**Kick-off: tethered camera crawler for large sewer pipes**

Sewer contractors need to inspect 400 to 700 mm pipes without sending anyone in. We will build a wheeled, tethered crawler with a remotely aimed camera head, about 150 a year.

**Where it works**
- Round pipes of 400 to 700 mm bore, with sewage, grit and 0 to 40 °C. IP68, at 8 m of water.
- It goes in through manholes and turns level in a 1 m chamber: 900 mm long at most, bend relief included.
- Two people lower it: 30 kg at most, without the tether.

**What it must do**
- Drive at 12 m/min or more, and pull 120 N to drag the full tether.
- Hold the camera within 20 mm of the pipe's centre at every bore, set from the surface, and stay there if the power fails.
- Follow a joint all the way round, any number of times, and look at least 130° to either side of straight ahead.
- Carry 1 kg of extra equipment at the camera.
- Show a scale in the picture, give a view for reversing, and send a 512 Hz signal for the surface locator.
- If the power goes, the crew hauls it out by the tether, with up to 500 N. The wheels must not drag.

**What it must fit**
- The existing reel: 300 m of 6.5 mm aramid-reinforced tether with three pairs, for power, data and video. It feeds 120 V DC; the power pair has 14 ohms. The crawler may draw 175 W.
- The powered core must come out with ordinary tools, as running gear for smaller pipes will follow.

**Cost and making**
Works cost: 12,000 euros. We are a precision machine shop. There is no money for moulds or casting patterns, and one fitter builds each unit.

## Design

**What the pipe asks for**

I start with the 400 mm pipe. Wheels of 152 mm, with their tyres' middles 257 mm apart, stand on the wall at about 45°. The pipe's centre then lies 147 mm above the tyres' lowest line. In a 700 mm pipe it lies 324 mm above it. The camera must therefore rise about 177 mm, starting lower than the tops of the wheels.

Dragging the tether takes 120 N, or 120 × 0.076 = 9.1 N m over all wheels. Grip matters as much as torque. At 26 kg the weight is 255 N, so on a flat floor the tyres need a friction of 0.47. A 20 kg crawler would need 0.61. I therefore make the carriage frame of stainless steel and spend some of the 30 kg on grip.

**A core and a carriage**

The core has to serve other running gear, so drive motors, power electronics and three driven axles a side go into one sealed aluminium hull. Wheels straight on its axles would be simplest, but without a further reduction the same motors pull only 79 N. Instead, the hull hangs between two gear cases. In each corner 16 teeth drive 48 through an idler of 16. That triples the torque, keeps the direction and sets the wheels 60 mm lower.

Steering is by driving the two sides at different speeds. A steered axle would need joints and seals in the grit.

Each side has a 22 mm brushless motor with a 72:1 reducer, a 2:1 bevel pair and the 3:1 drop, 432:1 in all. At 13,700 rpm the wheels turn at 190°/s, or 15 m/min. The rating is 9 N m a side: 2 × 9 / 0.076 = 237 N. With losses, the bevel pinion carries 1.67 N m at a mean radius of 7.8 mm, so 214 N on its teeth. The pair is bought, case-hardened, and the pinion has its own shaft in two bearings, so that the bevel gears load the reducer with torque only.

Hauled out at 15 m/min through 432:1, the wheels would spin the motors at 13,700 rpm. I put a clutch that opens without power behind each reducer, so a dead crawler turns only the last 6:1. A friction clutch of this diameter would need far more magnetic pull than a 4 W coil gives. Four square dogs carry the 1.9 N m peak instead: 1.9 / 0.0065 = 292 N on 7.2 mm², about 40 MPa. The price is that the drive doesn't hold the crawler on a slope when the power is off. On a sloping street it could roll at someone or into the open manhole, so a pair of wheel chocks must go out with each crawler, to be set whenever it stands in the street; they aren't in the parts list yet.

**Raising the camera**

A vertical column would need a 177 mm stroke plus its overlap, and would then be taller than the camera's lowest position. A parallelogram folds down ahead of the hull. With 160 mm arms swinging from -8° to 80.5°, the camera axis travels from 154 to 334 mm and the head stays level.

With 2.5 kg allowed for head, carrier and extra equipment, the arms need 2.5 × 9.81 × 0.16 = 3.9 N m when level, plus a little for themselves. The drive is rated at 8. A gearmotor on the pivot would need a brake to hold. I use a worm with a 4.1° lead angle, which should lock itself, and a 6 × 1 ball screw that pulls a rack under a toothed sector. At 8 N m the rack carries 8 / 0.008125 = 985 N, against the screw's 2.2 kN static rating. A snag could overload this, so the worm wheel drives the screw through friction washers that slip at about 15 N m on the arms.

The arms are 316 stainless, milled from plate. The hard-worked pieces (rack, pivot shaft, pivot pin, thrust plate, levelling link) are hardened 420.

**Looking round without winding up wires**

A pan-and-tilt head would stop somewhere on its way round a joint. I turn the whole fork endlessly about the pipe's axis and pan the lens inside it by 145° either way. A slip ring on each axis carries the wires. The head is 60 mm across.

Half a kilogram lying 10 mm off the axis needs only 0.05 N m to rotate. The rest is seal drag, which I can't calculate well. Rotation is rated at 0.5 N m and pan at 0.35, both from 12 mm gearmotors. The head turns in two 6803 bearings 17.5 mm apart. A sideways push at the lamp tips reaches the front one 6.5-fold, so about 240 N uses up its 1.57 kN static rating.

Two lasers 30 mm apart pan with the lens and give the scale. LEDs surround the lens and fill both fork tips. A small camera in the hull's lid looks back, and a 512 Hz coil lies in the front bay.

**Power and wires**

At 175 W the tether carries 1.9 A and loses 26 V, so 94 V arrives. An isolated converter for 43 to 154 V makes 24 V from it and is cooled through the lid. Six fine wires reach the camera inside the lift: through the hollow pivot shaft, a covered channel in the far arm, and the hollow front pin. A loose cable would snag.

At the tail, the aramid is splayed and potted in a cone, so that a pull wedges the resin. A keyed plug with a coarse-threaded nut joins it to the hull.

**150 sets without moulds**

Nearly everything is milled or turned from stock, or laser-cut from sheet. Gears are hobbed, and those of alloy steel are hardened. Only the coil's cradle, an awkward shape without much load, is printed in nylon powder. For the cost aim, left and right share one design of side cover, gear case and drop gears. The bevels, worm, ball screw and slip rings are bought. Head and carrier are mostly aluminium, to spare the lift; wheels, frame and outer covers are stainless against the grit.

Each side cover holds all its bearing seats, cut in one set-up. Pads on it stand on the hull and set both the gasket's squeeze and the axles' end float.

**Putting it together**

1. Motors, clutches and pinions are built on their bulkhead and lowered into the hull. Geared shafts and side covers follow, then boards and lid.
2. The gear cases slide onto the hull's side bosses, and the frame comes up from below and is screwed to them from above.
3. Drop gears, wheel shafts and outer covers go in from the sides.
4. The lift is built with its base open side up, so that the fitter sees sector and wires. Then it is bolted on.
5. The head is clamped on with a two-part collar. Wheels and tether plug come last.

For service the head comes off with two screws, and each wheel with one.

**Check against the brief**

- Length: met. 813 mm of 900 at the worst place, with the arms level.
- Mass: met, at an estimated 26 kg of 30.
- Speed: met, against 12, with 15 m/min on a flat floor and 14 in a 400 mm pipe, where the tyres run on their shoulders.
- Pull: the drive gives 237 N; grip on slime is to be tested.
- Camera height: met. It stands 7 mm above centre at 400 mm and has 10 mm to spare at 700.
- Holding height without power: to be tested with a greased worm.
- Endless rotation: the slip ring allows it; whether the motor turns the head against its seal's drag is to be tested.
- 130° to each side: missed in part. The lens turns 145°, but at 130° the fork's side already hides nearly half of the picture, and further round it blocks the line of sight. The pan axis must move forward in a longer fork, by an amount to be worked out from the lens's angle of view; that takes some of the 87 mm left in length and loads the front 6803 more.
- 1 kg extra: met. The lift has the torque, but a plain carrier would give the equipment no hold, so its top has three blind M4 holes. They stay 5 mm clear of the sealed wire room, which a deeper one could open to the sewage. If the lift motor's driver ran without a pause, I estimate 129 °C at 45 °C air, against a limit of 150. One stroke takes 11 s.
- Scale and reversing view: met, by two laser points 30 mm apart and the lid's camera.
- 512 Hz signal: to be tested through the metal hull and lid.
- Grit, and 0 to 40 °C: to be tested.
- IP68 at 8 m: to be tested. Static seals are meant for 1 bar. The lid's 1.5 mm cord in a 1.15 mm groove is squeezed 23%, and a leak test of each unit settles it. Plain lip seals take only about 0.5 bar, against 0.8 at 8 m: the O-ring behind each must be shown to hold while turning, or pressure seals fitted.
- Hauling at 500 N: the thinnest loaded neck, in the hull's tail socket, sees 500 / 105 = 5 MPa in a straight pull. Up a manhole the tether pulls the rigid plug sideways: 500 × 118 / 412 = 143 MPa there, of about 205, and the boot adds leverage. The neck must be thickened or the plug jointed. The potting needs a pull test. Open clutches free the motors; whether the dogs part while the tether is taut, and the drag of gears and seals, are to be tested. At a friction of 0.15 on the dogs, 6.5 mm from the axis, and on the hexagon that the armature slides on, with a lever of 1.8 mm, the closed clutch's 2 N spring parts them only below 2 / 0.15 / (1 / 0.0065 + 1 / 0.0018) = 0.02 N m; unless the reducer turns back more easily, their flanks must slope.
- Reel: 120 V is met, 175 W isn't shown. Motors take 2 × 2.7 × 24 = 130 W, clutches 8 and the 12 V rail up to 22, which leaves 15 for the converters' losses. The controller must cap the total.
- Removable core: met, though wheels, outer covers, drop gears and gear cases must come off first.
- Cost: not costed; it must be priced against the 12,000 euros before release.

Other weak spots remain. The tether plug is rigid and has no folding joint. The output and axle gears aren't clamped, and their stacks scatter by ±0.08 mm, which the shafts' 0.2 mm of end float takes up. The head motors' torque constant, the converter's pin places and the clutch switch's gate voltage must be checked against data sheets before boards are ordered.

The model that follows still has the short fork, which holds up its release.

design.py (build123d, millimetres) builds the pieces and their assembly, and ends with product, the parts list, where each made piece names the folder of its shop programs. Its other words: bodies: what moves as one, the first standing still; joins: how the copies of a body hold; joints: a tree, each at 0 in the pose drawn; stops: copies that meet at the end of a range; loops: pins that close a linkage; couples: gears, screws, belts and cables; rolls: how it runs on the floor; springs: their two ends; order: each copy with the way it comes from, and how far; show: about six seconds of the product at work; along: threaded on before the wire is fixed; yearly: how many are made in a year; spec: the ratings, loads, sizes and flows of such a product; drives: what moves each axis; tools: tool points with their payload; harnesses: wires and cables with their ends, holds and runs, cut to length. Part 1 of 5:

FILE: design.py
"""Sewer inspection crawler: tractor, large-pipe carriage, lift, pan-and-rotate camera and tether plug. It looks toward -x."""
import math
from functools import cache

from build123d import *


# ---------------------------------------------------------------- sizes
# "out" is the distance from the middle plane. Turned profiles are (diameter, z); a third number is a chamfer, or with "R" a radius.
PITCH = {1.6: 0.35, 2: 0.4, 2.5: 0.45, 3: 0.5, 4: 0.7, 5: 0.8, 6: 1}
CLEARANCE = {1.6: 1.8, 2: 2.4, 2.5: 2.9, 3: 3.4, 4: 4.5, 5: 5.5, 6: 6.6}
GASKET, GASKET_GAP, FINE_MODULE = 0.5, 0.4, 0.5
HEX_PLAY, ARM_PLAY = 0.1, 0.05
FIT_K5, FIT_M6, FIT_H5, FIT_M7, FIT_H7 = 0.005, 0.01, -0.005, -0.01, 0.01  # the middle of these fits; one ring of each bearing (C3 play) is pressed, the other slides
CORD_GROOVE, CORD_GROOVE_DEPTH = 2.1, 1.15  # for a face seal of 1.5 cord
SEAL_LEAD, SEAL_LEAD_ANGLE = 0.6, 20  # the lead-in of a bore that squeezes an O-ring, after ISO 3601-2
SEAT_RELIEF = 0.3  # of two faces that could bear, one stands back so far
SIDES = (-1, 1)

# Carriage; heights count from the wheel axles
WHEEL_Z, AXLE_X, DROP = 76, 82.5, 60
LOBE_HALF, LOBE_TOP, LOBE_CORNER, VALLEY = 45, 91, 38, 42
FRAME_END, FRAME_TOP, FRAME_FLOOR, FRAME_RECESS = AXLE_X + LOBE_HALF, 30, 6, 32
CASE_IN, CASE_OUT, CASE_WEB, WEB_TOP, COVER_T, COVER_BEVEL = 39, 59, 5, 86, 2, 0.5
GEAR_POCKET = 12
MODULE, AXLE_TEETH, INPUT_TEETH, DROP_TEETH, OUTPUT_TEETH = 1.25, 33, 16, 16, 48
BACKLASH = 0.08  # of the module, on each gear
DROP_IDLER_Z = MODULE * (DROP_TEETH + OUTPUT_TEETH) / 2
GEAR_FLOOR = CASE_OUT - GEAR_POCKET
CASE_SCREWS = [(s * x, z) for s in SIDES for x, z in ((AXLE_X + 37, 56), (AXLE_X - 37, 56), (AXLE_X + 37, 38))]
FRAME_SCREWS = [(s * x, z) for s in SIDES for x, z in ((42, 18), (42, -30), (AXLE_X, -38))]
FRAME_DOWELS = [(-25, -6), (25, -6)]
FOOT_SCREW_X, FOOT_SCREW_OUT = 23, 52
RING_SCREW_R, RIM_SCREW_R, RIM_SCREWS = 24.8, 40.5, 5
RING_SEAL, NOSE_GLAND, WHEEL_JOURNAL = 55, 24.4, 14.95
FLOOR_BEVEL, FLOOR_BEVEL_HALF = 2, CASE_IN - 5.2  # it runs out short of the walls
WEB_HOLES = [(-24, 81), (24, 81)]
RING_OUT, HUB_OUT, RIM_OUT, TYRE_OUT = 57.5, 76, 141, 128.5
RIM_D, RIM_HOLE, RIM_T, TYRE_SEAT = 107, 68.2, 3, 86  # the seat of ETRTO 32-86
VALVE_ANGLE, REAR_WHEEL_TURN = 198, 67.5
HOOK_T, HOOK_SCREWS, GUARD_SCREWS = 4, [(-15, 81), (15, 81)], [(-5, 81), (5, 81)]
HOOK = [(-24.5, 74), (21, 74, 1), (21, 86, 2), (15, 86, 2), (15, 130.5, 14), (-27, 130.5, 10), (-27, 118.5, 1), (-21, 118.5, 1), (-19, 123.5, 3), (-0.5, 123.5, 5), (-0.5, 109, 3),
        (-24.5, 107, 18)]
HUB = [(WHEEL_JOURNAL + 0.03, 0, 0.5), (32, 0, 1), (32, 33, 6, "R"), (RIM_D, 37, 1), (RIM_D, 40, 0.5), (TYRE_SEAT, 40), (TYRE_SEAT, 65, 0.5), (68, 65), (68, 68, 0.3), (65, 68, 0.5),
       (65, 43), (12, 43), (12, 27), (WHEEL_JOURNAL + 0.03, 27)]
WHEEL_SHAFT = [(0, 0), (12 + FIT_K5, 0, 0.5), (12 + FIT_K5, 5), (13.6, 5), (13.6, 14), (19, 14), (19, 15.5), (15 + FIT_K5, 15.5), (15 + FIT_K5, 25),
               (WHEEL_JOURNAL, 25), (WHEEL_JOURNAL, 61, 0.4), (13.6, 61), (13.6, 76.7, 0.5), (0, 76.7)]
OUTPUT_RING = [(32 + FIT_H7, 0, 0.4), (38, 0, 0.4), (38, 3.5), (61, 3.5), (61, 6.5, 1), (38, 6.5), (38, 18, 1), (24, 18, 0.5), (24, 13), (15.2, 13), (15.2, 12.2), (17.4, 12.2),
               (17.4, 10.2), (15.2, 10.2), (15.2, 9.4), (21.5, 9.4), (21.5, 9), (32 + FIT_H7, 9)]
WHEEL_CAP = [(6.6, 0), (24, 0), (24, 5, 1), (13.44, 5), (6.6, 1.58)]
AXLE_CAP = [(4.5, 0), (13, 0), (13, 2.6, 0.4), (8.96, 2.6), (4.5, 0.37)]
INPUT_TIPS, DROP_TIPS, OUTPUT_TIPS = (MODULE * (teeth + 2) for teeth in (INPUT_TEETH, DROP_TEETH, OUTPUT_TEETH))
INPUT_GEAR = [(8, 0), (INPUT_TIPS, 0, 0.3), (INPUT_TIPS, 8, 0.3), (8, 8)]
DROP_IDLER = [(8, 0, 0.3), (13, 0), (13, 0.8), (DROP_TIPS, 0.8, 0.3), (DROP_TIPS, 8.8, 0.3), (13, 8.8), (13, 11.6), (8, 11.6, 0.3)]
IDLER_BUSH = (6.04, 8.03)  # bore and outside of every sintered idler bush; a mandrel sizes the bore once the bush is pressed into its gear
OUTPUT_GEAR = [(12, 0), (17, 0), (17, 1), (OUTPUT_TIPS, 1, 0.3), (OUTPUT_TIPS, 9, 0.3), (12, 9)]

# Tractor; sizes count from its middle axle
TRACTOR_Z = WHEEL_Z + DROP
AXLES, BEVEL_X, IDLER_X = (-AXLE_X, 0, AXLE_X), -AXLE_X / 2, AXLE_X / 2
SHAFTS = sorted((*AXLES, BEVEL_X))
HULL_FRONT, HULL_REAR, HULL_HALF, HULL_BOTTOM, HULL_TOP, DECK_HALF = -111, 139, 32.1, -26, 33, 29
BAY_FRONT, BAY_REAR, BAY_HALF, BAY_FLOOR, LEDGE_X, LEDGE_Z = -100, 122, 22.5, -17, 115, 19
ISLAND_HALF, END_FLOAT, AXLE_JOURNAL = 9.5, 0.2, 9.96
GALLERY_OUT, GALLERY_R = 27, 22.6
SIDE_COVER_OUT, SIDE_COVER_HALF = HULL_HALF + GASKET_GAP, 110
SIDE_SCREWS = [(a * x, b * z) for a in SIDES for b in SIDES for x, z in ((AXLE_X / 4, 20), (3 * AXLE_X / 4, 20), (102.5, 19))]
SIDE_DOWELS, STOP_PAD = [(-106, -11.5), (106, 11.5)], 5.4
LID_FRONT, LID_REAR = -103.8, 130
LID_CORD, LID_SPIGOT, LID_PLAY, LID_RELIEF = 1.5, 3, 0.3, 1.5
LID_SIDE, HUMP_SIDE, HUMP = [(DECK_HALF, 2), (DECK_HALF - 5, 7)], [(22, 7), (16, 13)], [(18, 7), (30, 13), (106, 13), (LID_REAR - 1, 7)]
LID_SIDE_SCREWS = [(x, s * 26.75) for x in (-58, -6, 48) for s in SIDES]
LID_END_SCREWS = [(126.6, s * 11) for s in SIDES]
LID_SCREWS = LID_SIDE_SCREWS + LID_END_SCREWS
MOTOR_OUT, BULKHEAD_X, BULKHEAD_T, MOTOR_SCREW_Z = 11.25, BEVEL_X + 58, 8, 8.5
BEVEL_PINION, BEVEL_WHEEL, BEVEL_FACE, BEVEL_BACK, BEVEL_ROOM, BEVEL_ROOM_IN = 15, 30, 7, 24, 40, 16
PINION_BACK, PINION_BLOCK_T, PINION_SPAN, DRIVE_MOTOR_LENGTH = 21, 13, 9.5, 85
HOOD, HOOD_WALL, HOOD_LIP = [(15, 17.4), (20.2, BAY_HALF)], 1.2, 11  # inside radius and half width over the bearings and over the wheels
PINION_BLOCK_X = BEVEL_X + PINION_BACK
BULKHEAD_FEET, PINION_FEET = ([(x + 4, s * 18.5) for s in SIDES] for x in (BULKHEAD_X, PINION_BLOCK_X))
CRADLE_FEET, COIL_AT, COIL_LENGTH = [(-88, 13), (-64, -12)], Vector(-96, 0, -7), 42
KEEL_SCREWS = BULKHEAD_FEET + PINION_FEET + CRADLE_FEET
POWER_SCREWS = [(x, s * y) for x, y in ((BULKHEAD_X + 4, 4.5), (118, 17.5)) for s in SIDES]
CONVERTER_X, CONVERTER, GAP_PAD = 64, (22.8, 38.7, 7.9), 1.5
CONVERTER_ROWS = {-18.6: ((-8, 2.03), (-1.38, 1.52), (1.38, 1.52), (4.13, 1.52), (8, 2.03)),  # DCM3623: +IN, TR, EN, FT and -IN, each with its hole
                  18.6: ((-8.25, 2.03), (-2.75, 2.03), (2.75, 2.03), (8.25, 2.03))}  # +OUT, -OUT, +OUT, -OUT
CONVERTER_PINS = {(CONVERTER_X + x, y): d for y, row in CONVERTER_ROWS.items() for x, d in row}
POWER_FRONT, BRAKE_AT = 2, Vector(PINION_BLOCK_X + 4.5, 0, 12)
CONTROL_SCREWS = [(x, s * 16) for x in (-73, -15) for s in SIDES]
TAIL_Z, FRONT_SOCKET, HULL_VALVE = 5, (7, 7), (14, -12.5)
REAR_CAMERA, REAR_CAMERA_D, REAR_CAMERA_LENGTH = Vector(120, 0, 7.8), 8, 12  # in the lid, 36 above the tether's axis
GEAR_SEAT = [(9, GALLERY_OUT), (9, 31.9), (12, 31.9), (12, 32.7)]
AXLE_ROOT = [(0, 23.5), (8 + FIT_K5, 23.5, 0.4), (8 + FIT_K5, GALLERY_OUT), *GEAR_SEAT, (10 + FIT_K5, 32.7), (10 + FIT_K5, 38), (AXLE_JOURNAL, 38)]
END_AXLE = [*AXLE_ROOT, (AXLE_JOURNAL, 48, 0.3), (9, 48), (9, 55.8, 0.4), (0, 55.8)]
MIDDLE_AXLE = [*AXLE_ROOT, (AXLE_JOURNAL, 44.6, 0.3), (9, 44.6), (9, 49, 0.4), (0, 49)]
BEVEL_SHAFT = [(0, ISLAND_HALF - 5), (6 + FIT_H5, ISLAND_HALF - 5, 0.4), (6 + FIT_H5, ISLAND_HALF + END_FLOAT), (7.98, ISLAND_HALF + END_FLOAT), (7.98, GALLERY_OUT), *GEAR_SEAT,
               (10 + FIT_M6, 32.7), (10 + FIT_M6, 37.7, 0.4), (0, 37.7)]
PINION_COLLAR = PINION_BACK + PINION_SPAN + 5
PINION_SHAFT = [(0, 13.1), (6.02, 13.1, 0.3), (6.02, PINION_BACK), (10 + FIT_M6, PINION_BACK, 0.4), (10 + FIT_M6, PINION_COLLAR), (12, PINION_COLLAR),
                (12, PINION_COLLAR + 0.7), (7.9, PINION_COLLAR + 0.7), (7.9, 43, 0.3), (0, 43)]
SEAL_BOSS = [(0, COVER_T), (26, COVER_T), (26, 6.5), (21.95, 6.5), (21.95, 11.5, 0.5), (0, 11.5)]
AXLE_GEAR = [(8, 0), (11.5, 0), (11.5, 0.3), (43.75, 0.3, 0.3), (43.75, 4.9, 0.3), (8, 4.9)]
AXLE_IDLER = [(8, 0, 0.3), (43.75, 0, 0.3), (43.75, 4.6, 0.3), (8, 4.6, 0.3)]

# Freewheel clutch; z counts forward from the bulkhead. The coil's 220 ampere-turns draw the armature in with 3 N, against 1.4 N of spring, and hold it with 40 N.
CLUTCH_COIL, CLUTCH_LEADS = (3.5, 11.5), 6
DOGS, DOG_BORE, DOG_ROOT, DOG_HEIGHT, DOG_PLAY, CLUTCH_TRAVEL, CLUTCH_HEX = 4, 10, 14, 0.6, 3, 0.8, 7  # the play in degrees
DOG_TIP, ARMATURE_SEAT, ARMATURE_BACK = DOG_ROOT + DOG_HEIGHT, 18, 21
CLUTCH_POT = [(8, -3), (10.03, -3, 0.4), (10.03, 0), (22, 0, 0.3), (22, 23.9), (19 + FIT_H7, 23.9, 0.3), (19 + FIT_H7, CLUTCH_COIL[0]), (12.3, CLUTCH_COIL[0]), (12.3, 1), (8, 1)]
CLUTCH_ROTOR = [(0, 1.4), (12, 1.4, 0.3), (12, 11.8), (16, 11.8), (16, DOG_TIP), (0, DOG_TIP)]
ROTOR_BORE = (6.04, 2.02)  # diameter and flat; bonded to the shaft
CLUTCH_ARMATURE = [(CLUTCH_HEX, ARMATURE_SEAT), (DOG_BORE, ARMATURE_SEAT), (DOG_BORE, DOG_ROOT), (16, DOG_ROOT), (16, DOG_TIP), (18.6, DOG_TIP), (18.6, ARMATURE_BACK, 0.3),
                   (CLUTCH_HEX, ARMATURE_BACK)]
CLUTCH_SPRING = {"wire": 0.6, "outer": 9.6, "active_coils": 2, "free_length": 6.1, "fitted_length": 3.5}

# Tether connection; z counts back from the hull's rear face. The lock thread is M24 x 3 and closes in under three turns; the shells' key is met 2.5 before it.
PLUG_TIP, KEY_END, KEY_D, KEY_FLAT, LOCK_THREAD, PLUG_END = 44, 54, 16.5, 7, 52, 110
SLEEVE_THREAD, ANCHOR_LAP, ANCHOR_BACK, TETHER_GLAND, GLAND_SQUEEZE = (95.5, 105), 2, 126, (6.5, 13, 6), 1
ANCHOR_FRONT = PLUG_END - ANCHOR_LAP
TAIL_SOCKET = [(10, -11, 0.5), (20, -11, 1), (20, -3), (17.5, -3), (17.5, 0), (28, 0), (28, 31), (36, 31, 0.5), (36, 47, 0.5), (20, 47), (20, LOCK_THREAD), (24, LOCK_THREAD), (24, 60, 0.5),
               (17, 60, 0.5), (17, KEY_END), (12, KEY_END), (12, PLUG_TIP - 8), (10, PLUG_TIP - 8)]
PLUG_BODY = [(12, PLUG_TIP), (16.95, PLUG_TIP, 0.5), (16.95, 55.5), (14.5, 55.5), (14.5, 57.5), (16.95, 57.5), (16.95, 60), (20.6, 60), (20.6, 66), (18, 66), (18, 92.5), (16.1, 92.5),
             (16.1, SLEEVE_THREAD[0]), (18, SLEEVE_THREAD[0]), (18, SLEEVE_THREAD[1], 1), (15.8, SLEEVE_THREAD[1]), (15.8, PLUG_END, 0.3), (10, PLUG_END, 0.5),
             (10, PLUG_TIP + 8), (12, PLUG_TIP + 8)]
LOCK_NUT = [(24.4, 47.6, 0.3), (30, 47.6, 0.4), (30, 66), (28.3, 66), (28.3, 68), (29.5, 68), (29.5, 89, 0.5), (26, 89), (26, 91), (18.1, 91, 0.3), (18.1, 66), (24.4, 66), (24.4, 60),
            (24, 60), (24, LOCK_THREAD), (24.4, LOCK_THREAD)]
KNURL, KNURL_RIDGES = (72, 89), 60
PLUG_SLEEVE = [(18.5, 91.3, 0.5), (33, 91.3, 1), (33, 153, 0.5), (22, 153), (22, 165, 1), (7, 165, 0.5), (7, ANCHOR_BACK + TETHER_GLAND[2]),
               (TETHER_GLAND[1], ANCHOR_BACK + TETHER_GLAND[2]), (TETHER_GLAND[1], ANCHOR_BACK), (16.5, ANCHOR_BACK), (16.5, 107.5), (18, 107.5), (18, SLEEVE_THREAD[0] + 0.2),
               (18.5, SLEEVE_THREAD[0] + 0.2)]
ANCHOR_CUP = [(13.5, ANCHOR_FRONT), (16.3, ANCHOR_FRONT), (16.3, ANCHOR_BACK, 0.3), (6.7, ANCHOR_BACK, 0.3), (6.7, ANCHOR_BACK - 2)]
POTTING = [(6.6, PLUG_END), (12.6, PLUG_END), (7.5, ANCHOR_BACK - 4), (6.6, ANCHOR_BACK - 4)]
BEND_BOOT = [(22, 153), (32, 153, 1), (32, 162), (30, 163), (32, 164), (31, 173), (29, 174), (31, 175), (30, 186, 1), (26, 188), (26, 204), (24, 206), (26, 209), (25, 218),
             (23, 219), (25, 220), (24, 231, 1), (20, 234), (19, 250), (17.5, 251), (19, 252), (16, 274), (19, 288), (17, 297, 2), (6.6, 297), (6.6, 165), (22, 165)]
PLUNGER_R, PLUNGER_SEAT, PLUNGER_TRAVEL, THUMB_Z, PLUNGER_RAMP = 14.1, 32.5, 2.4, 43.5, 2
SPRUNG_PIN = [(0, 40), (3.95, 40, 0.2), (3.95, 47), (3, 47), (3, 49.6), (0, 49.6)]
THUMB_PIN = [(0, 0), (2.02, 0, 0.2), (2.02, 3.5), (2, 3.5), (2, 8, 0.2), (0, 8)]  # the ridges of its grooved end are drawn as an oversize
NOTCHES, NOTCH_WIDTH, NOTCH_FLOOR = 15, 3.2, 49.9
LOCK_SPRING = {"wire": 0.4, "outer": 3.6, "active_coils": 8, "free_length": 10.5, "fitted_length": SPRUNG_PIN[0][1] - PLUNGER_SEAT}

# Lift; sizes count from the arms' rear pivot
PIVOT = Vector(-66, 0, 199)
ARM_LENGTH, ARM_ANGLE, ARM_SLOPE = 160, 18, 22  # pivot to pivot; the rise of that line; the rise of the arm's back
LIFT_LOW, LIFT_HIGH = -8, 80.5  # 180 of stroke
LIFT_HALF, ARM_IN, ARM_T, FAR_ARM_T, ARM_DEPTH, BAND_T = 18.5, 19, 5.5, 8, 18.5, 9.5
LINK_PIVOT, LINK_KNEE, LINK_NECK, LINK_T, LINK_SLOT, LINK_EYE = Vector(-17, 1.5, -11), (-42, 18), 25, 5, 5.6, 5.5
LINK_WALLS = [LINK_PIVOT.Y + s * LINK_SLOT / 2 for s in SIDES]
REACH = Vector(-ARM_LENGTH, 0, 0).rotate(Axis.Y, ARM_ANGLE)
ARM_TIP = tuple(Vector(-ARM_LENGTH, 0).rotate(Axis.Z, ARM_SLOPE - ARM_ANGLE))[:2]
BLOCK_FRONT, BLOCK_REAR, BLOCK_SHOULDER, BASE_BOTTOM, BASE_REAR = -64.5, HULL_FRONT - GASKET_GAP - PIVOT.X, -26, -18.5, 18.5
SHELF_EDGE, SHELF_BOTTOM, SHELF_RIB = -20, -22.7, 16.3
BLOCK_SCREWS = [(s * y, z) for y, z in ((20.5, -33), (22.7, -62.5)) for s in SIDES]
CAP_SUNK, BUTTON_SUNK = 5.5, 1
SCALLOP, SCALLOP_R = (Vector(BLOCK_FRONT, -15.5, -48), Vector(BLOCK_FRONT - 3, -15.5, -63)), 3
FRONT_COVER_T, FRONT_COVER_SCREWS = 1.5, [(s * y, z) for y, z in ((9.5, -14.5), (7.5, -57)) for s in SIDES]
BASE_DOWELS, FLOOR_SCREWS = ([(x, 2.2) for x in pair] for pair in ((-35, 5), (-2, 12)))
BASE_SCREW, BASE_CORD, BASE_GROOVE, BASE_GROOVE_DEPTH = Vector(-56.3, 8, -36.5), 1, 1.3, 0.75
WORM_WHEEL, WORM_WHEEL_T, WORM_TEETH, WORM_D, WORM_ENDS = Vector(-53.5, -8.7, -13.8), 3, 20, 7, (-5.5, 2.5)
WORM_CENTRES = (FINE_MODULE * WORM_TEETH + WORM_D) / 2  # two pinions span it too, so the motor stands under the wheel
WORM_AT, WORM_BEARING, WORM_SHOULDERS = WORM_WHEEL + (0, WORM_CENTRES, 0), (2, 7, 2.5), (-9, 2.7)
WORM_SHAFT = [(0, -11.3), (2 + FIT_H5, -11.3, 0.2), (2 + FIT_H5, WORM_SHOULDERS[0]), (3.02, WORM_SHOULDERS[0]), (3.02, WORM_SHOULDERS[1] - 0.1), (2 + FIT_H5, WORM_SHOULDERS[1] - 0.1),
              (2 + FIT_H5, 4.9, 0.3), (0, 4.9)]
MOTOR_PLATE_T, LIFT_MOTOR_LENGTH, LIFT_MOTOR_SCREW, WIRE_WAY = 3.5, 49, 4.75, (-50.2, 11)
LIFT_MOTOR = WORM_WHEEL + (0, 0, WORM_SHOULDERS[0] - MOTOR_PLATE_T)
SLIP_WASHER, SLIP_SPRINGS, SLIP_FLAT = 1, 0.9, 1.5
LANE_HALF, LANE_END, LANE_FLOOR, LANE_ROOF = 6.1, 15.5, -20, -7.2
SCREW_LEAD, THRUST_X, THRUST_T, THRUST_PLAY, THRUST_TENON, THRUST_BEARING = 1, -39, 2.7, 0.12, 1.4, 4.5
SLIP_SHOULDER = WORM_WHEEL.X - THRUST_X + WORM_WHEEL_T / 2 + SLIP_WASHER
SLIP_NUT = SLIP_SHOULDER - 2 * SLIP_WASHER - WORM_WHEEL_T - SLIP_SPRINGS
SLIP_END = SLIP_NUT - 2.3
SECTOR_TEETH, SECTOR_SHIFT, SECTOR_TURN, SECTOR_AT, SECTOR_WIDTH = 13, 0.3, 18, -13.5, 10
SECTOR_R, SECTOR_PITCH, SECTOR_PLAY, LIFT_BACKLASH = MODULE * SECTOR_TEETH / 2, 360 / SECTOR_TEETH, 0.03, 0.02
RACK_LINE, RACK_FRONT, RACK_REAR, NUT_NOSE = -SECTOR_R - MODULE * SECTOR_SHIFT, -12, 11.8, 4
RACK_GAPS = [math.radians(SECTOR_TURN + (k - 1.5) * SECTOR_PITCH) * SECTOR_R for k in range(4)]
LIFT_BOARD_AT, LIFT_BOARD_SCREWS = Vector(BLOCK_REAR - 3, 7, -56), [(-20.5, -4.5), (-20.5, 4.5)]
FIRST_CONTACT = 120  # degrees from the top to way 1 of the front socket and of the lift board's lands
LATCH_X, FAR_ARM_OUT = -35, ARM_IN + FAR_ARM_T
CHANNEL_Y, CHANNEL, CHANNEL_DEPTH, NOTCH, ARM_COVER_T = -9.25, 5.2, 4.2, 4, 1.5  # the wires' way in the far arm
ARM_SEAL = [(8.3, 8.3, 8.2), (-8.3, 8.3, 8.2), (-8.3, -5.4, 5.4), (-150, -5.4, 5), (-157, -4, 5), (-166.7, -4, 7), (-166.7, -18.3, 7), (-156.5, -18.3, 7), (-151.3, -13.1, 3),
            (8.3, -13.1, 8.2)]
ARM_NOSE_SCREW = (-169.2, -11)
ARM_COVER_SCREWS = [(x, CHANNEL_Y + s * 6.25) for x in range(-149, 0, 27) for s in SIDES] + [(0, CHANNEL_Y - 6.25), (11.3, -8), ARM_NOSE_SCREW]
SHAFT_HEAD, SHAFT_HEAD_OUT, PIN_HEAD, PIN_HEAD_OUT, HEAD_GRIP = 12, 21.1, 11.5, 21.4, 0.03  # each head's size and where it starts; their interference
SHAFT_GLAND, PIN_GLAND, PIN_BORE = 11.5, 9.9, 8.05  # the O-rings' bores under the two heads, and the pin's bore in the carrier
BUSH_GRIP, BUSH_PLAY = 0.04, 0.02  # a pivot bush's interference, by which its bore closes too, and what the bore then keeps over its nominal size
SHAFT_END, PIN_END, PIN_FLAT, PIN_WINDOW = 0.3 - ARM_IN - ARM_T, -ARM_IN - 6.5, 2.6, (7.5, 13.1)  # the shaft ends short, so that its screw clamps the arm
PIVOT_SHAFT = [(0, SHAFT_END), (7.96, SHAFT_END, 0.4), (7.96, SECTOR_AT), (9, SECTOR_AT), (9, SECTOR_AT + SECTOR_WIDTH), (9.96, SECTOR_AT + SECTOR_WIDTH, 0.3),
               (9.96, ARM_IN - 0.3), (10.02, ARM_IN), (10.02, SHAFT_HEAD_OUT), (13.3, SHAFT_HEAD_OUT), (13.3, FAR_ARM_OUT - 0.1, 0.3), (5, FAR_ARM_OUT - 0.1, 0.8), (5, 6.5), (0, 5)]
PIVOT_PIN = [(0, PIN_END), (7.97, PIN_END, 0.6), (7.97, 5), (6.1, 5), (6.1, 6.6), (7.97, 6.6), (7.97, PIN_HEAD_OUT), (PIN_HEAD + HEAD_GRIP, PIN_HEAD_OUT, 0.3),
             (PIN_HEAD + HEAD_GRIP, FAR_ARM_OUT - 0.1), (5, FAR_ARM_OUT - 0.1, 0.8), (5, 8), (0, 6.5)]
CARRIER_AT = Vector(-260, 0, 225.5)
CARRIER_PIVOT = PIVOT + REACH - CARRIER_AT
CARRIER_SPLIT, CARRIER_STEP, CARRIER_FLOOR, CARRIER_WIRE_WAY = 13.5, 14.5, 7.3, 8.5
CARRIER_SCREWS, CARRIER_VALVE = [(21, -11), (55, -10), (56, 7.5), (19, 19.5)], (30, 3)
EQUIPMENT_SCREWS = [(25, 8.7), (25, -14), (18, -6)]  # in the carrier's top, on both sides of the link's slot
PLUG_SEAT, CAMERA_SOCKET = 13, 23
COLLAR_BORE, COLLAR_T, COLLAR_SCREWS = 33, 9, (-21, 20.2)
FLANGE_D, FLANGE_T, CAMERA_KEY_R = 35.6, 2.2, 14
COLLAR_GROOVE = (FLANGE_D + 0.2, COLLAR_T / 2 - FLANGE_T - 0.03, COLLAR_T / 2 + FLANGE_T + 0.03)

# Camera; sizes count from where its two axes cross
HEAD_AT = Vector(-339.5, 0, CARRIER_AT.Z)
HEAD_D, FORK_TIP, FORK_REAR, FORK_GAP, SWING_R = 60, -13.5, 57, 15, 31.5
FORK_DECK, FORK_FLOOR, FORK_ISLAND = 22, 17, 20.4
TRUNNION, PAN_BEARING, PAN_GLAND = 7, (7, 11, 3), (8.7, 15.6, 16.85)
LAMP_SPIGOT, LAMP_GLAND = 1.5, 0.78
LAMP_SCREWS = [(s * 18, 18.8) for s in SIDES]
ARM_PLUGS, VALVE_FLOOR = [(1.5, -21.8, s * 18.8) for s in SIDES], -25
FORK_COVER_SCREWS = [(x, s * 16) for x in (-5, 44) for s in SIDES]
CONE_SCREWS = [(a * 17, b * 20.3) for a in SIDES for b in SIDES]
SERVICE_SCREW_X, HEAD_VALVE, LAMP_WIRE_WAY, VALVE_PITCH = 38, (37, -10), (-9.5, 19.7), 5.6
PINION_TEETH, ROLL_TEETH, PAN_IDLER_TEETH, PAN_TEETH = 17, 55, 31, 29
PAN_IDLERS = [FINE_MODULE * (PAN_TEETH + k * PAN_IDLER_TEETH) / 2 for k in (1, 3)]
PAN_MOTOR_X, ROLL_MOTOR_Y = PAN_IDLERS[1] + FINE_MODULE * (PAN_IDLER_TEETH + PINION_TEETH) / 2, FINE_MODULE * (ROLL_TEETH + PINION_TEETH) / 2
HEAD_BAY, SPINDLE_SCREW_Z, MICRO_SCREW = 15.5, 19.5, 4.5
MICRO_CAN, ROLL_GEARHEAD, PAN_GEARHEAD = 14.5, 9, 12  # the gear motors' lengths; the pan's gearhead has a sixth stage
HEAD_BOARD_AT, HEAD_BOARD_SCREWS = Vector(27, 0, -18), [(-16, -10), (-16, 10)]
LENS_FLAT, LENS_SCREWS, ZOOM_SCREWS = 14.6, [(a * 14.4, b * 7) for a in SIDES for b in SIDES], [(7, -5), (7, 5)]
PAN_RANGE = 145
PAN_STOP_R, PAN_GROOVE_DEPTH = 7.35, 1.3
PAN_RING, PAN_CORE, STAY_SCREW, STAY_SEAT, STAY_T = (5.5, 11.6, 21.2), (3, 1.2), 8.3, 21.4, 0.5  # the pan's slip ring, its core's diameter and flat
ROLL_ENCODER, PAN_ENCODER, ENCODER = Vector(-16.6, 0, 54), Vector(36.5, 8.7, 14.4), (4, 9)  # each stands 0.3 off a gear's teeth
ROLL_BEARING, ROLL_BEARINGS, CIRCLIP_Z, PLUG_BACK = (17, 26, 5), (64.5, 82), 87, CARRIER_AT.X - HEAD_AT.X + PLUG_SEAT
CORE_END, CORE_FLATS, CONTACT_R, CONTACT_SUNK, INSERT_SCREW_Z = 74, 4, 7.5, 0.8, PLUG_BACK - 1.9
LASER_OUT, LASER_WINDOW = 15, -24
FORK_BLANK = [(0, FORK_TIP - LAMP_SPIGOT), (HEAD_D, FORK_TIP - LAMP_SPIGOT), (HEAD_D, FORK_REAR), (0, FORK_REAR)]
REAR_CONE = [(47, FORK_REAR + GASKET_GAP, 0.3), (HEAD_D, FORK_REAR + GASKET_GAP), (HEAD_D, 59, 3, "R"), (43, 68.5, 2, "R"), (30.3, 68.5, 0.3), (30.3, 67.3), (32.6, 67.3),
             (32.6, 65.3), (30.3, 65.3), (30.3, 64, 0.3), (47, 64)]
SPINDLE = [(12.55, 57, 0.3), (46.95, 57), (46.95, 59.5, 0.4), (19, 59.5), (19, ROLL_BEARINGS[0]), (17 + FIT_H5, ROLL_BEARINGS[0]), (17 + FIT_H5, CIRCLIP_Z), (16.2, CIRCLIP_Z),
           (16.2, CIRCLIP_Z + 1.1), (17 + FIT_H5, CIRCLIP_Z + 1.1), (17 + FIT_H5, 89.1, 0.3), (12.55, 89.1, 0.3)]
CAMERA_PLUG = [(20.2, 60.2), (22.06, 60.2, 0.3), (22.06, 63.2), (30, 63.2, 0.5), (30, 70), (COLLAR_BORE, 70), (COLLAR_BORE, 74.5 - FLANGE_T), (FLANGE_D, 74.5 - FLANGE_T, 0.3),
               (FLANGE_D, 74.5), (29.95, 74.5), (29.95, 78), (27.6, 78), (27.6, 80), (29.95, 80), (29.95, PLUG_BACK, 0.5), (26 + FIT_M7, PLUG_BACK, 0.4),
               (26 + FIT_M7, ROLL_BEARINGS[0]), (20.2, ROLL_BEARINGS[0])]
CAMERA_INSERT = [(0, CORE_END - 2.5), (12, CORE_END - 2.5, 0.5), (12, CIRCLIP_Z), (25.9, CIRCLIP_Z, 0.2), (25.9, 87.7), (24.4, 87.7), (24.4, 89), (25.95, 89), (25.95, PLUG_BACK),
                 (0, PLUG_BACK)]
SPACER_LENGTH = ROLL_BEARINGS[1] - ROLL_BEARINGS[0] - ROLL_BEARING[2]
BEARING_SPACER = [(23, 0), (25.9, 0), (25.9, SPACER_LENGTH), (23, SPACER_LENGTH)]
ROLL_GEAR = [(22, 0, 0.3), (28.5, 0), (28.5, 3), (22, 3, 0.3)]
PINION = [(0, 0), (9.5, 0), (9.5, 2.7), (0, 2.7)]
PINION_BORE = (3.04, 1.02)  # diameter and flat; bonded to the shaft
PAN_IDLER = [(3.03, 0), (16.5, 0), (16.5, 2.9), (3.03, 2.9)]
GEAR_TRUNNION = [(0, 10), (TRUNNION + FIT_H5, 10, 0.3), (TRUNNION + FIT_H5, FORK_ISLAND), (8.2, FORK_ISLAND), (8.2, 20.7), (15.5, 20.7), (15.5, 23.3), (0, 23.3)]
HOLLOW_TRUNNION = [(5.53, PAN_RING[1]), (TRUNNION + FIT_H5, PAN_RING[1], 0.3), (TRUNNION + FIT_H5, FORK_ISLAND), (8.2, FORK_ISLAND), (8.2, PAN_RING[2]), (5.53, PAN_RING[2], 0.3)]
LENS_BODY = [(0, -10.5), (36, -10.5, 0.3), (36, 0), (40, 0), (40, 11, 0.2), (0, 11)]
LENS_CAP = [(0, 11 + GASKET_GAP), (40, 11 + GASKET_GAP, 0.2), (40, 27.5, 13, "R"), (0, 27.5)]
LIGHT_RING = [(23.1, -25), (40, -25, 5.5, "R"), (40, 0), (36.1, 0), (36.1, -10.5), (23.1, -10.5)]
BEZEL = [(20.1, -27), (28.5, -27, 0.6), (28.5, -25), (23, -25), (23, -20, 0.3), (18, -20), (18, -25), (20.1, -25)]
LAMP_DOME = [(0, FORK_TIP), (HEAD_D, FORK_TIP), (HEAD_D, -30, 15.5, "R"), (0, -30)]


# ---------------------------------------------------------------- sketches and features
WAYS = {"+X": (1, 0, 0), "-X": (-1, 0, 0), "+Y": (0, 1, 0), "-Y": (0, -1, 0), "+Z": (0, 0, 1), "-Z": (0, 0, -1)}
FLANK = {-1: "-Y", 1: "+Y"}
UP, DOWN = (Align.CENTER, Align.CENTER, Align.MIN), (Align.CENTER, Align.CENTER, Align.MAX)
CUT, KEEP = Mode.SUBTRACT, Mode.INTERSECT


def at_x(x):
    """The plane for a sketch in (y, z); it extrudes toward +x."""
    return Plane.YZ.offset(x)


def at_y(y):
    """The plane for a sketch in (x, z); it extrudes toward -y."""
    return Plane.XZ.offset(-y)


def at_z(z):
    return Plane.XY.offset(z)


def box(u0, u1, v0, v1, radius=0):
    return [(u, v, radius) if radius else (u, v) for u, v in ((u0, v0), (u1, v0), (u1, v1), (u0, v1))]


def mirrored(half):
    """A whole outline from its half at positive u."""
    return half + [(-u, *rest) for u, *rest in reversed(half)]


def around(radius, count, start=0):
    return [tuple(Vector(radius, 0).rotate(Axis.Z, start + 360 * k / count))[:2] for k in range(count)]


def outline(corners, plane=Plane.XY):
    """A closed sketch through corners (u, v); a third number rounds that corner."""
    with BuildSketch(plane) as sketch:
        Polygon(*[c[:2] for c in corners], align=None)
        for u, v, radius in (c for c in corners if len(c) > 2):
            fillet(sketch.vertices().sort_by_distance((u, v, 0))[0], radius)
    return sketch.sketch


def turned(profile, plane=Plane.XZ):
    """The half section of a turned profile, to revolve about z (about x if drawn on Plane.YX)."""
    with BuildSketch(plane) as sketch:
        Polygon(*[(p[0] / 2, p[1]) for p in profile], align=None)
        for d, z, size, *radius in (p for p in profile if len(p) > 2):
            (fillet if radius else chamfer)(sketch.vertices().sort_by_distance((d / 2, z, 0))[0], size)
    return sketch.sketch


def hexagon(flats, z, within=0):
    """A hexagon over flats, or what a round of diameter "within" loses to it."""
    with BuildSketch(at_z(z)) as sketch:
        if within:
            Circle(within / 2)
        RegularPolygon(flats / 2, 6, major_radius=False, mode=CUT if within else Mode.ADD)
    return sketch.sketch


def flatted(d, flat, z, corner=0):
    """A round with one flat, which lies "flat" from the axis toward +y."""
    with BuildSketch(at_z(z)) as sketch:
        Circle(d / 2)
        with Locations((0, flat + d / 2)):
            Rectangle(d, d, mode=CUT)
        if corner:
            fillet(sketch.vertices().group_by(Axis.Y)[-1], corner)
    return sketch.sketch


def seal_groove(line, width, z=0):
    """The band of that width along a seal's line."""
    with BuildSketch(at_z(z)) as sketch:
        add(outline(line(width / 2)))
        add(outline(line(-width / 2)), mode=CUT)
    return sketch.sketch


def flank(module, teeth, shift=0, backlash=BACKLASH):
    """(radius, half the tooth's angle) from root to tip of a 20 degree involute."""
    pitch, pressure = module * teeth / 2, math.radians(20)
    base, root, tip = pitch * math.cos(pressure), pitch + module * (shift - 1.25), pitch + module * (shift + 1.05)
    involute = lambda angle: math.tan(angle) - angle
    half = (math.pi / 2 + 2 * shift * math.tan(pressure) - backlash) / teeth + involute(pressure)
    start = max(base, root + 0.1 * module)
    return [(r, half - involute(math.acos(min(base / r, 1)))) for r in (root, *(start + (tip - start) * k for k in (0, 0.45, 1)))]


def spur(module, teeth, z, shift=0, backlash=BACKLASH):
    """The outline of a spur gear, with a tooth on +x."""
    rows, edges = flank(module, teeth, shift, backlash), []
    side = lambda k, way: [Vector(r, 0, z).rotate(Axis.Z, 360 * k / teeth + way * math.degrees(a)) for r, a in rows]
    for k in range(teeth):
        rise, fall = side(k, -1), side(k, 1)
        edges += [Edge.make_line(*rise[:2]), Edge.make_three_point_arc(*rise[1:]), Edge.make_line(rise[3], fall[3]),
                  Edge.make_three_point_arc(*fall[:0:-1]), Edge.make_line(fall[1], fall[0]), Edge.make_line(fall[0], side(k + 1, -1)[0])]
    return Face(Wire(edges))


def mouths(face, points):
    """Places for holes in a face that looks that way."""
    return Locations(*[Plane(p, z_dir=WAYS[face]).location for p in points])


def hole(d, depth, lead=0):
    Cylinder(d / 2, depth, align=DOWN, mode=CUT)
    if lead:
        Cone(d / 2, d / 2 + lead, lead, align=DOWN, mode=CUT)


def seal_bore(d, depth):
    """A bore that an O-ring is pushed into."""
    hole(d, depth)
    Cone(d / 2, d / 2 + SEAL_LEAD * math.tan(math.radians(SEAL_LEAD_ANGLE)), SEAL_LEAD, align=DOWN, mode=CUT)


def tapped(size, depth):
    """A blind tapped hole, drilled two pitches deeper."""
    hole(size, depth)
    hole(size - PITCH[size], depth + 2 * PITCH[size])


def countersunk(size, depth):
    """For ISO 10642."""
    hole(CLEARANCE[size], depth, lead=(2.24 * size - CLEARANCE[size]) / 2)


def make_turned(profile):
    with BuildPart() as piece:
        revolve(turned(profile), Axis.Z)
    return piece.part


def make_gear(blank, module, teeth, flats=0):
    """A spur gear on a turned blank, with a hexagon bore if it drives a shaft."""
    with BuildPart() as gear:
        revolve(turned(blank), Axis.Z)
        extrude(spur(module, teeth, -1), 20, dir=(0, 0, 1), mode=KEEP)
        if flats:
            extrude(hexagon(flats + HEX_PLAY, 0), 20, mode=CUT)
    return gear.part


# ---------------------------------------------------------------- carriage; its gear cases are packed with grease
LOBES = [(FRAME_END, LOBE_TOP, LOBE_CORNER), (AXLE_X - LOBE_HALF, LOBE_TOP, LOBE_CORNER), (AXLE_X - LOBE_HALF, VALLEY, 8.5)]


def gear_pockets(plane):
    with BuildSketch(plane) as sketch:
        for z, radius in ((0, 32.2), (DROP_IDLER_Z, 12.5), (DROP, 13.5)):
            with Locations((-AXLE_X, z), (AXLE_X, z)):
                Circle(radius)
    return sketch.sketch


def make_carriage_frame():
    with BuildPart() as frame:
        extrude(outline(mirrored([(FRAME_END, -LOBE_HALF, LOBE_HALF), (FRAME_END, FRAME_TOP)]), at_y(0)), CASE_OUT, both=True)
        extrude(outline(box(-CASE_IN, CASE_IN, FRAME_FLOOR, FRAME_TOP), at_x(0)), FRAME_END, both=True, mode=CUT)
        extrude(outline(box(-FRAME_RECESS, FRAME_RECESS, -LOBE_HALF - 1, 0), at_x(0)), FRAME_END + 1, both=True, mode=CUT)
        for x in (-FRAME_END, FRAME_END):
            extrude(outline([(x - FLOOR_BEVEL, FRAME_FLOOR), (x, FRAME_FLOOR - FLOOR_BEVEL), (x + FLOOR_BEVEL, FRAME_FLOOR)], at_y(0)), FLOOR_BEVEL_HALF, both=True, mode=CUT)
            with Locations([(x, s * FLOOR_BEVEL_HALF, FRAME_FLOOR) for s in SIDES]):
                Cone(0, FLOOR_BEVEL, FLOOR_BEVEL, align=DOWN, mode=CUT)
        for s in SIDES:
            y = s * CASE_OUT
            extrude(gear_pockets(at_y(y)), s * GEAR_POCKET, mode=CUT)
            with mouths(FLANK[s], [(x, y, 0) for x in (-AXLE_X, AXLE_X)]):
                hole(21 + FIT_H7, GEAR_POCKET + 5 + END_FLOAT)  # bearing 6801
                hole(17, GEAR_POCKET + 6)
            with mouths(FLANK[s], [(x, y, z) for x, z in FRAME_SCREWS]):
                tapped(3, 7)
            with mouths(FLANK[s], [(x, y, z) for x, z in FRAME_DOWELS]):
                hole(3.98, 9.5, lead=0.3)
            with mouths("+Z", [(a * FOOT_SCREW_X, s * FOOT_SCREW_OUT, FRAME_TOP) for a in SIDES]):
                tapped(5, 9.5)
    return frame.part


def make_gear_case():
    thick = CASE_OUT - CASE_IN
    with BuildPart() as case:
        extrude(outline(mirrored([(FRAME_END, FRAME_TOP), *LOBES])), thick)
        extrude(outline(box(-AXLE_X, AXLE_X, FRAME_TOP, WEB_TOP)), CASE_WEB)
        extrude(gear_pockets(at_z(thick)), -GEAR_POCKET, mode=CUT)
        with mouths("-Z", [(x, DROP, 0) for x in AXLES]):
            hole(22, 10, lead=0.5)
        with mouths("-Z", [(s * AXLE_X, DROP, 0) for s in SIDES]):
            hole(NOSE_GLAND, 2, lead=0.3)  # O-ring 22 x 1.5
        with mouths("-Z", [(s * AXLE_X, DROP_IDLER_Z, 0) for s in SIDES]):
            hole(5.98, 10, lead=0.3)
        with mouths("+Z", [(*p, thick) for p in CASE_SCREWS]):
            tapped(3, 7)
        with mouths("+Y", [(s * FOOT_SCREW_X, VALLEY, FOOT_SCREW_OUT - CASE_IN) for s in SIDES]):
            hole(CLEARANCE[5], VALLEY - FRAME_TOP)
        for size, spots in ((4, HOOK_SCREWS), (3, GUARD_SCREWS + WEB_HOLES)):
            with mouths("+Z", [(*p, CASE_WEB) for p in spots]):
                hole(CLEARANCE[size], CASE_WEB)
    return case.part


def make_lobed_cover():
    with BuildPart() as cover:
        extrude(outline(mirrored([(FRAME_END, -LOBE_HALF, LOBE_HALF), *LOBES])), COVER_T)
        chamfer(cover.edges().group_by(Axis.Z)[-1], COVER_BEVEL)
        with mouths("+Z", [(s * AXLE_X, 0, COVER_T) for s in SIDES]):
            hole(38.04, COVER_T)
        with mouths("-Z", [(s * AXLE_X + x, y, 0) for s in SIDES for x, y in around(RING_SCREW_R, 4)]):
            countersunk(3, COVER_T)
        with mouths("+Z", [(*p, COVER_T) for p in CASE_SCREWS + FRAME_SCREWS]):
            countersunk(3, COVER_T)
        with mouths("+Z", [(*p, COVER_T) for p in FRAME_DOWELS]):
            hole(4.03, COVER_T)
    return cover.part

def make_output_ring():
    with BuildPart() as ring:
        revolve(turned(OUTPUT_RING), Axis.Z)  # bearing 6002, O-ring 15 x 1.5, grease, and a lip seal 15 x 24 x 5 that faces the water; the hub covers it
        with mouths("+Z", [(*p, 6.5) for p in around(RING_SCREW_R, 4)]):
            hole(3, 3)  # tapped M3
        with BuildSketch(at_z(3.5)):  # O-ring 55 x 1.5
            Circle((RING_SEAL + 1.5 + CORD_GROOVE) / 2)
            Circle((RING_SEAL + 1.5 - CORD_GROOVE) / 2, mode=CUT)
        extrude(amount=CORD_GROOVE_DEPTH, mode=CUT)
    return ring.part


def make_wheel_shaft(profile=WHEEL_SHAFT):
    with BuildPart() as shaft:
        revolve(turned(profile), Axis.Z)
        extrude(hexagon(12, 5, within=20), 9, mode=CUT)
        extrude(hexagon(12, 61, within=20), 16, mode=CUT)
        with mouths("+Z", [(0, 0, WHEEL_SHAFT[-1][1])]):
            tapped(6, 13)
    return shaft.part


def make_hub():
    with BuildPart() as hub:
        revolve(turned(HUB), Axis.Z)
        extrude(hexagon(12 + HEX_PLAY, 27), 16, mode=CUT)
        with BuildSketch(at_z(48)):
            with PolarLocations(39, 1, VALVE_ANGLE):
                Rectangle(22, 11)
        extrude(amount=20, mode=CUT)  # the valve's slot
        with mouths("+Z", [(*p, RIM_OUT - HUB_OUT) for p in around(RIM_SCREW_R, RIM_SCREWS, 90)]):
            tapped(3, 8)
    return hub.part


def make_rim_ring():
    with BuildPart() as ring:
        Cylinder(RIM_D / 2, RIM_T, align=UP)
        Cylinder(RIM_HOLE / 2, RIM_T, align=UP, mode=CUT)
        with mouths("+Z", [(*p, RIM_T) for p in around(RIM_SCREW_R, RIM_SCREWS, 90)]):
            countersunk(3, RIM_T)
    return ring.part


def make_wheel_cap():
    return make_turned(WHEEL_CAP)


def make_axle_cap():
    return make_turned(AXLE_CAP)


def make_input_gear():
    return make_gear(INPUT_GEAR, MODULE, INPUT_TEETH, flats=8)


def make_drop_idler():
    return make_gear(DROP_IDLER, MODULE, DROP_TEETH)


def make_output_gear():
    return make_gear(OUTPUT_GEAR, MODULE, OUTPUT_TEETH, flats=12)


def make_hook():
    with BuildPart() as hook:
        extrude(outline(HOOK), HOOK_T)
        for size, spots in ((4, HOOK_SCREWS), (3, GUARD_SCREWS)):
            with mouths("+Z", [(*p, HOOK_T) for p in spots]):
                hole(size, HOOK_T)  # tapped
    return hook.part


def make_axle_guard():
    """The hood over the middle axle, which carries no wheel in the carriage."""
    with BuildPart() as guard:
        extrude(outline(box(-8.5, 8.5, 50, 84.5, 2)), 7)
        extrude(outline(box(-13, 13, 74, 85), at_z(1.5)), 6, mode=CUT)
        chamfer(guard.edges().group_by(Axis.Z)[-1], 1)
        with mouths("-Z", [(0, DROP, 0)]):
            hole(11, 5.8)
        with mouths("+Z", [(*p, 1.5) for p in GUARD_SCREWS]):
            hole(CLEARANCE[3], 1.5)
    return guard.part


def make_tyre():
    """Ribbed tyre 6 x 1 1/4."""
    seat = TYRE_SEAT / 2
    with BuildPart() as tyre:
        with BuildSketch(Plane.XZ):
            with BuildLine():
                Polyline((54, 10), (seat, 9), (seat, 12.5), (53.7, 12.5), (54.2, 15))
                wall = ThreePointArc((54.2, 15), (62, 16.8), (70.5, 12.8))
                crown = TangentArc((WHEEL_Z, 0), (70.5, 12.8), tangent=(0, 1))
                ThreePointArc((54, 10), (66, 12), (73, 0))
                mirror(about=Plane.XZ)
            make_face()
            with Locations([((crown @ t).X, s * (crown @ t).Y) for t in (0.13, 0.39, 0.65, 0.9) for s in SIDES]):
                Rectangle(2.4, 0.9, mode=CUT)
            with Locations([((wall @ t).X, s * (wall @ t).Y) for t in (0.12, 0.72, 0.86) for s in SIDES]):
                Circle(0.35)  # the rings on the sidewalls
        revolve(axis=Axis.Z)
    return tyre.part


def make_inner_tube():
    with BuildPart() as tube:
        with BuildSketch(Plane.XZ):
            with Locations((57.9, 0)):
                SlotOverall(29.8, 18.4)
                SlotOverall(27.8, 16.4, mode=CUT)
        revolve(axis=Axis.Z)
        with Locations(Plane((-43.9, 0, 0), z_dir=(1, 0, 0))):
            Cylinder(3.5, 19, align=UP)
        with Locations(Plane((-28, 0, -1), z_dir=(1, 0, 2))):
            Cylinder(5, 14, align=UP)  # the angled valve and its cap
    return tube.part


# ---------------------------------------------------------------- tractor
def gallery(plane):
    with BuildSketch(plane) as sketch:
        with Locations([(x, 0) for x in (*SHAFTS, IDLER_X)]):
            Circle(GALLERY_R)
    return sketch.sketch


def bay_mouth(out):
    """The edge of the hull's opening, or a line that far outside it."""
    half = [(BAY_FRONT - out, BAY_HALF + out, 8.5 + out), (BAY_REAR + out, BAY_HALF + out, 3.5 + out)]
    return [(x, -y, r) for x, y, r in half] + half[::-1]


def make_hull():
    with BuildPart() as hull:
        extrude(outline(mirrored([(HULL_HALF, HULL_BOTTOM), (HULL_HALF, HULL_TOP - HULL_HALF + DECK_HALF), (DECK_HALF, HULL_TOP)]), at_x(HULL_FRONT)), HULL_REAR - HULL_FRONT)
        extrude(outline(box(HULL_FRONT, -104, -DECK_HALF, DECK_HALF), at_z(HULL_TOP)), 6.5)
        for front, rear, corner in ((BAY_FRONT, 90, 8.5), (0, LEDGE_X, 6.5)):
            extrude(outline(box(front, rear, -BAY_HALF, BAY_HALF, corner), at_z(BAY_FLOOR)), 60, mode=CUT)
        extrude(outline(bay_mouth(0), at_z(LEDGE_Z)), 60, mode=CUT)
        extrude(outline(box(90, BAY_REAR, -12, 12, 8.5), at_z(-8)), 60, mode=CUT)
        extrude(outline(box(BEVEL_X - 9.8, BEVEL_X + 9.8, -ISLAND_HALF, ISLAND_HALF, 1), at_z(BAY_FLOOR)), 10 - BAY_FLOOR)  # carries the bevel shafts' inner ends
        with mouths("+Z", [(*p, HULL_TOP) for p in LID_SCREWS]):
            tapped(2.5, 5.5)
        with mouths("+Z", [(*p, LEDGE_Z) for p in POWER_SCREWS[2:]]):
            tapped(2.5, 5.5)
        with mouths("-Z", [(*p, HULL_BOTTOM) for p in KEEL_SCREWS]):
            countersunk(3, BAY_FLOOR - HULL_BOTTOM)
        for s in SIDES:
            extrude(gallery(at_y(s * GALLERY_OUT)), -s * 6, mode=CUT)
            with mouths(FLANK[s], [(x, s * GALLERY_OUT, 0) for x in AXLES]):
                hole(14 + FIT_H7, 3.5 + END_FLOAT, lead=0.3)  # bearing MR148
                hole(12, 5)
            with mouths(FLANK[s], [(IDLER_X, s * GALLERY_OUT, 0)]):
                hole(5.98, 5, lead=0.3)
            with mouths(FLANK[s], [(BEVEL_X, s * GALLERY_OUT, 0)]):
                hole(BEVEL_ROOM, GALLERY_OUT - BEVEL_ROOM_IN)  # the bevel wheel goes in here, on its shaft
            with mouths(FLANK[s], [(BEVEL_X, s * ISLAND_HALF, 0)]):
                hole(15 + FIT_M7, 5)  # bearing 696
                hole(12, ISLAND_HALF)
            with mouths(FLANK[s], [(x, s * HULL_HALF, -s * z) for x, z in SIDE_DOWELS]):
                hole(2.98, 7, lead=0.3)
            with mouths(FLANK[s], [(x, s * HULL_HALF, z) for x, z in SIDE_SCREWS]):
                tapped(3, 6.5)
        with mouths("-X", [(HULL_FRONT, *FRONT_SOCKET)]):
            hole(14, 12, lead=0.5)
        for screws, depth in ((BLOCK_SCREWS[:2], 7.3), (BLOCK_SCREWS[2:], 8)):
            with mouths("-X", [(HULL_FRONT, y, z + PIVOT.Z - TRACTOR_Z) for y, z in screws]):
                tapped(5, depth)
        with mouths("+X", [(HULL_REAR, 0, TAIL_Z)]):
            hole(20.8, 3, lead=0.4)  # O-ring 17 x 2
            hole(20, 22)  # tapped M20 x 1.5
        with mouths("+X", [(HULL_REAR, *HULL_VALVE)]):
            hole(5, 8)  # tapped M5
            hole(4.2, 26)
    return hull.part


def lid_seal_line(beyond=0):
    """The O-ring's way round the lid's spigot; it lies wholly on the deck."""
    return bay_mouth(CORD_GROOVE / 2 + 0.1 + beyond)


def make_lid():
    """It lies on the deck at z = 0. Its two pockets give room to the plugs; the rib between them takes the converter's heat."""
    with BuildPart() as lid:
        extrude(outline(mirrored([(DECK_HALF, 0), *LID_SIDE]), at_x(LID_FRONT)), LID_REAR - LID_FRONT)
        with BuildPart():
            extrude(outline(mirrored(HUMP_SIDE), at_x(0)), LID_REAR)
            extrude(outline(HUMP, at_y(0)), DECK_HALF, both=True, mode=KEEP)
        extrude(outline(bay_mouth(-LID_PLAY)), -LID_SPIGOT)
        extrude(seal_groove(lid_seal_line, CORD_GROOVE), CORD_GROOVE_DEPTH, mode=CUT)
        for front, rear, roof in ((-90, CONVERTER_X - 12, 4.5), (CONVERTER_X + 12, 111, 5.9)):
            extrude(outline(box(front, rear, -19, 19, 8.5), at_z(-LID_SPIGOT)), LID_SPIGOT + roof, mode=CUT)
        extrude(outline(box(CONVERTER_X + 12, 106, -BAY_HALF, BAY_HALF), at_z(-LID_SPIGOT)), LID_RELIEF, mode=CUT)
        extrude(outline(box(96, REAR_CAMERA.X, -7, 7, 1), at_z(7)), HUMP[2][1] - 7)  # the reversing camera's boss, its view and the room for its leads
        extrude(outline(box(REAR_CAMERA.X, LID_REAR + 9, -8.5, 8.5, 3.2), at_z(2.8)), 12, mode=CUT)
        extrude(outline(box(90, 111, -7, 7, 5.2)), 9.5, mode=CUT)
        with mouths("+X", [REAR_CAMERA]):
            hole(REAR_CAMERA_D, REAR_CAMERA_LENGTH + 0.5)
        with BuildSketch(at_z(2)):
            with Locations([(x, y + math.copysign(4, y)) for x, y in LID_SIDE_SCREWS]):
                SlotCenterToCenter(8, 6.6, rotation=90)
            with Locations([(x + 4, y) for x, y in LID_END_SCREWS]):
                SlotCenterToCenter(8, 6.6)
        extrude(amount=12, mode=CUT)
        with mouths("+Z", [(*p, 2) for p in LID_SCREWS]):
            hole(2.7, 2)
    return lid.part
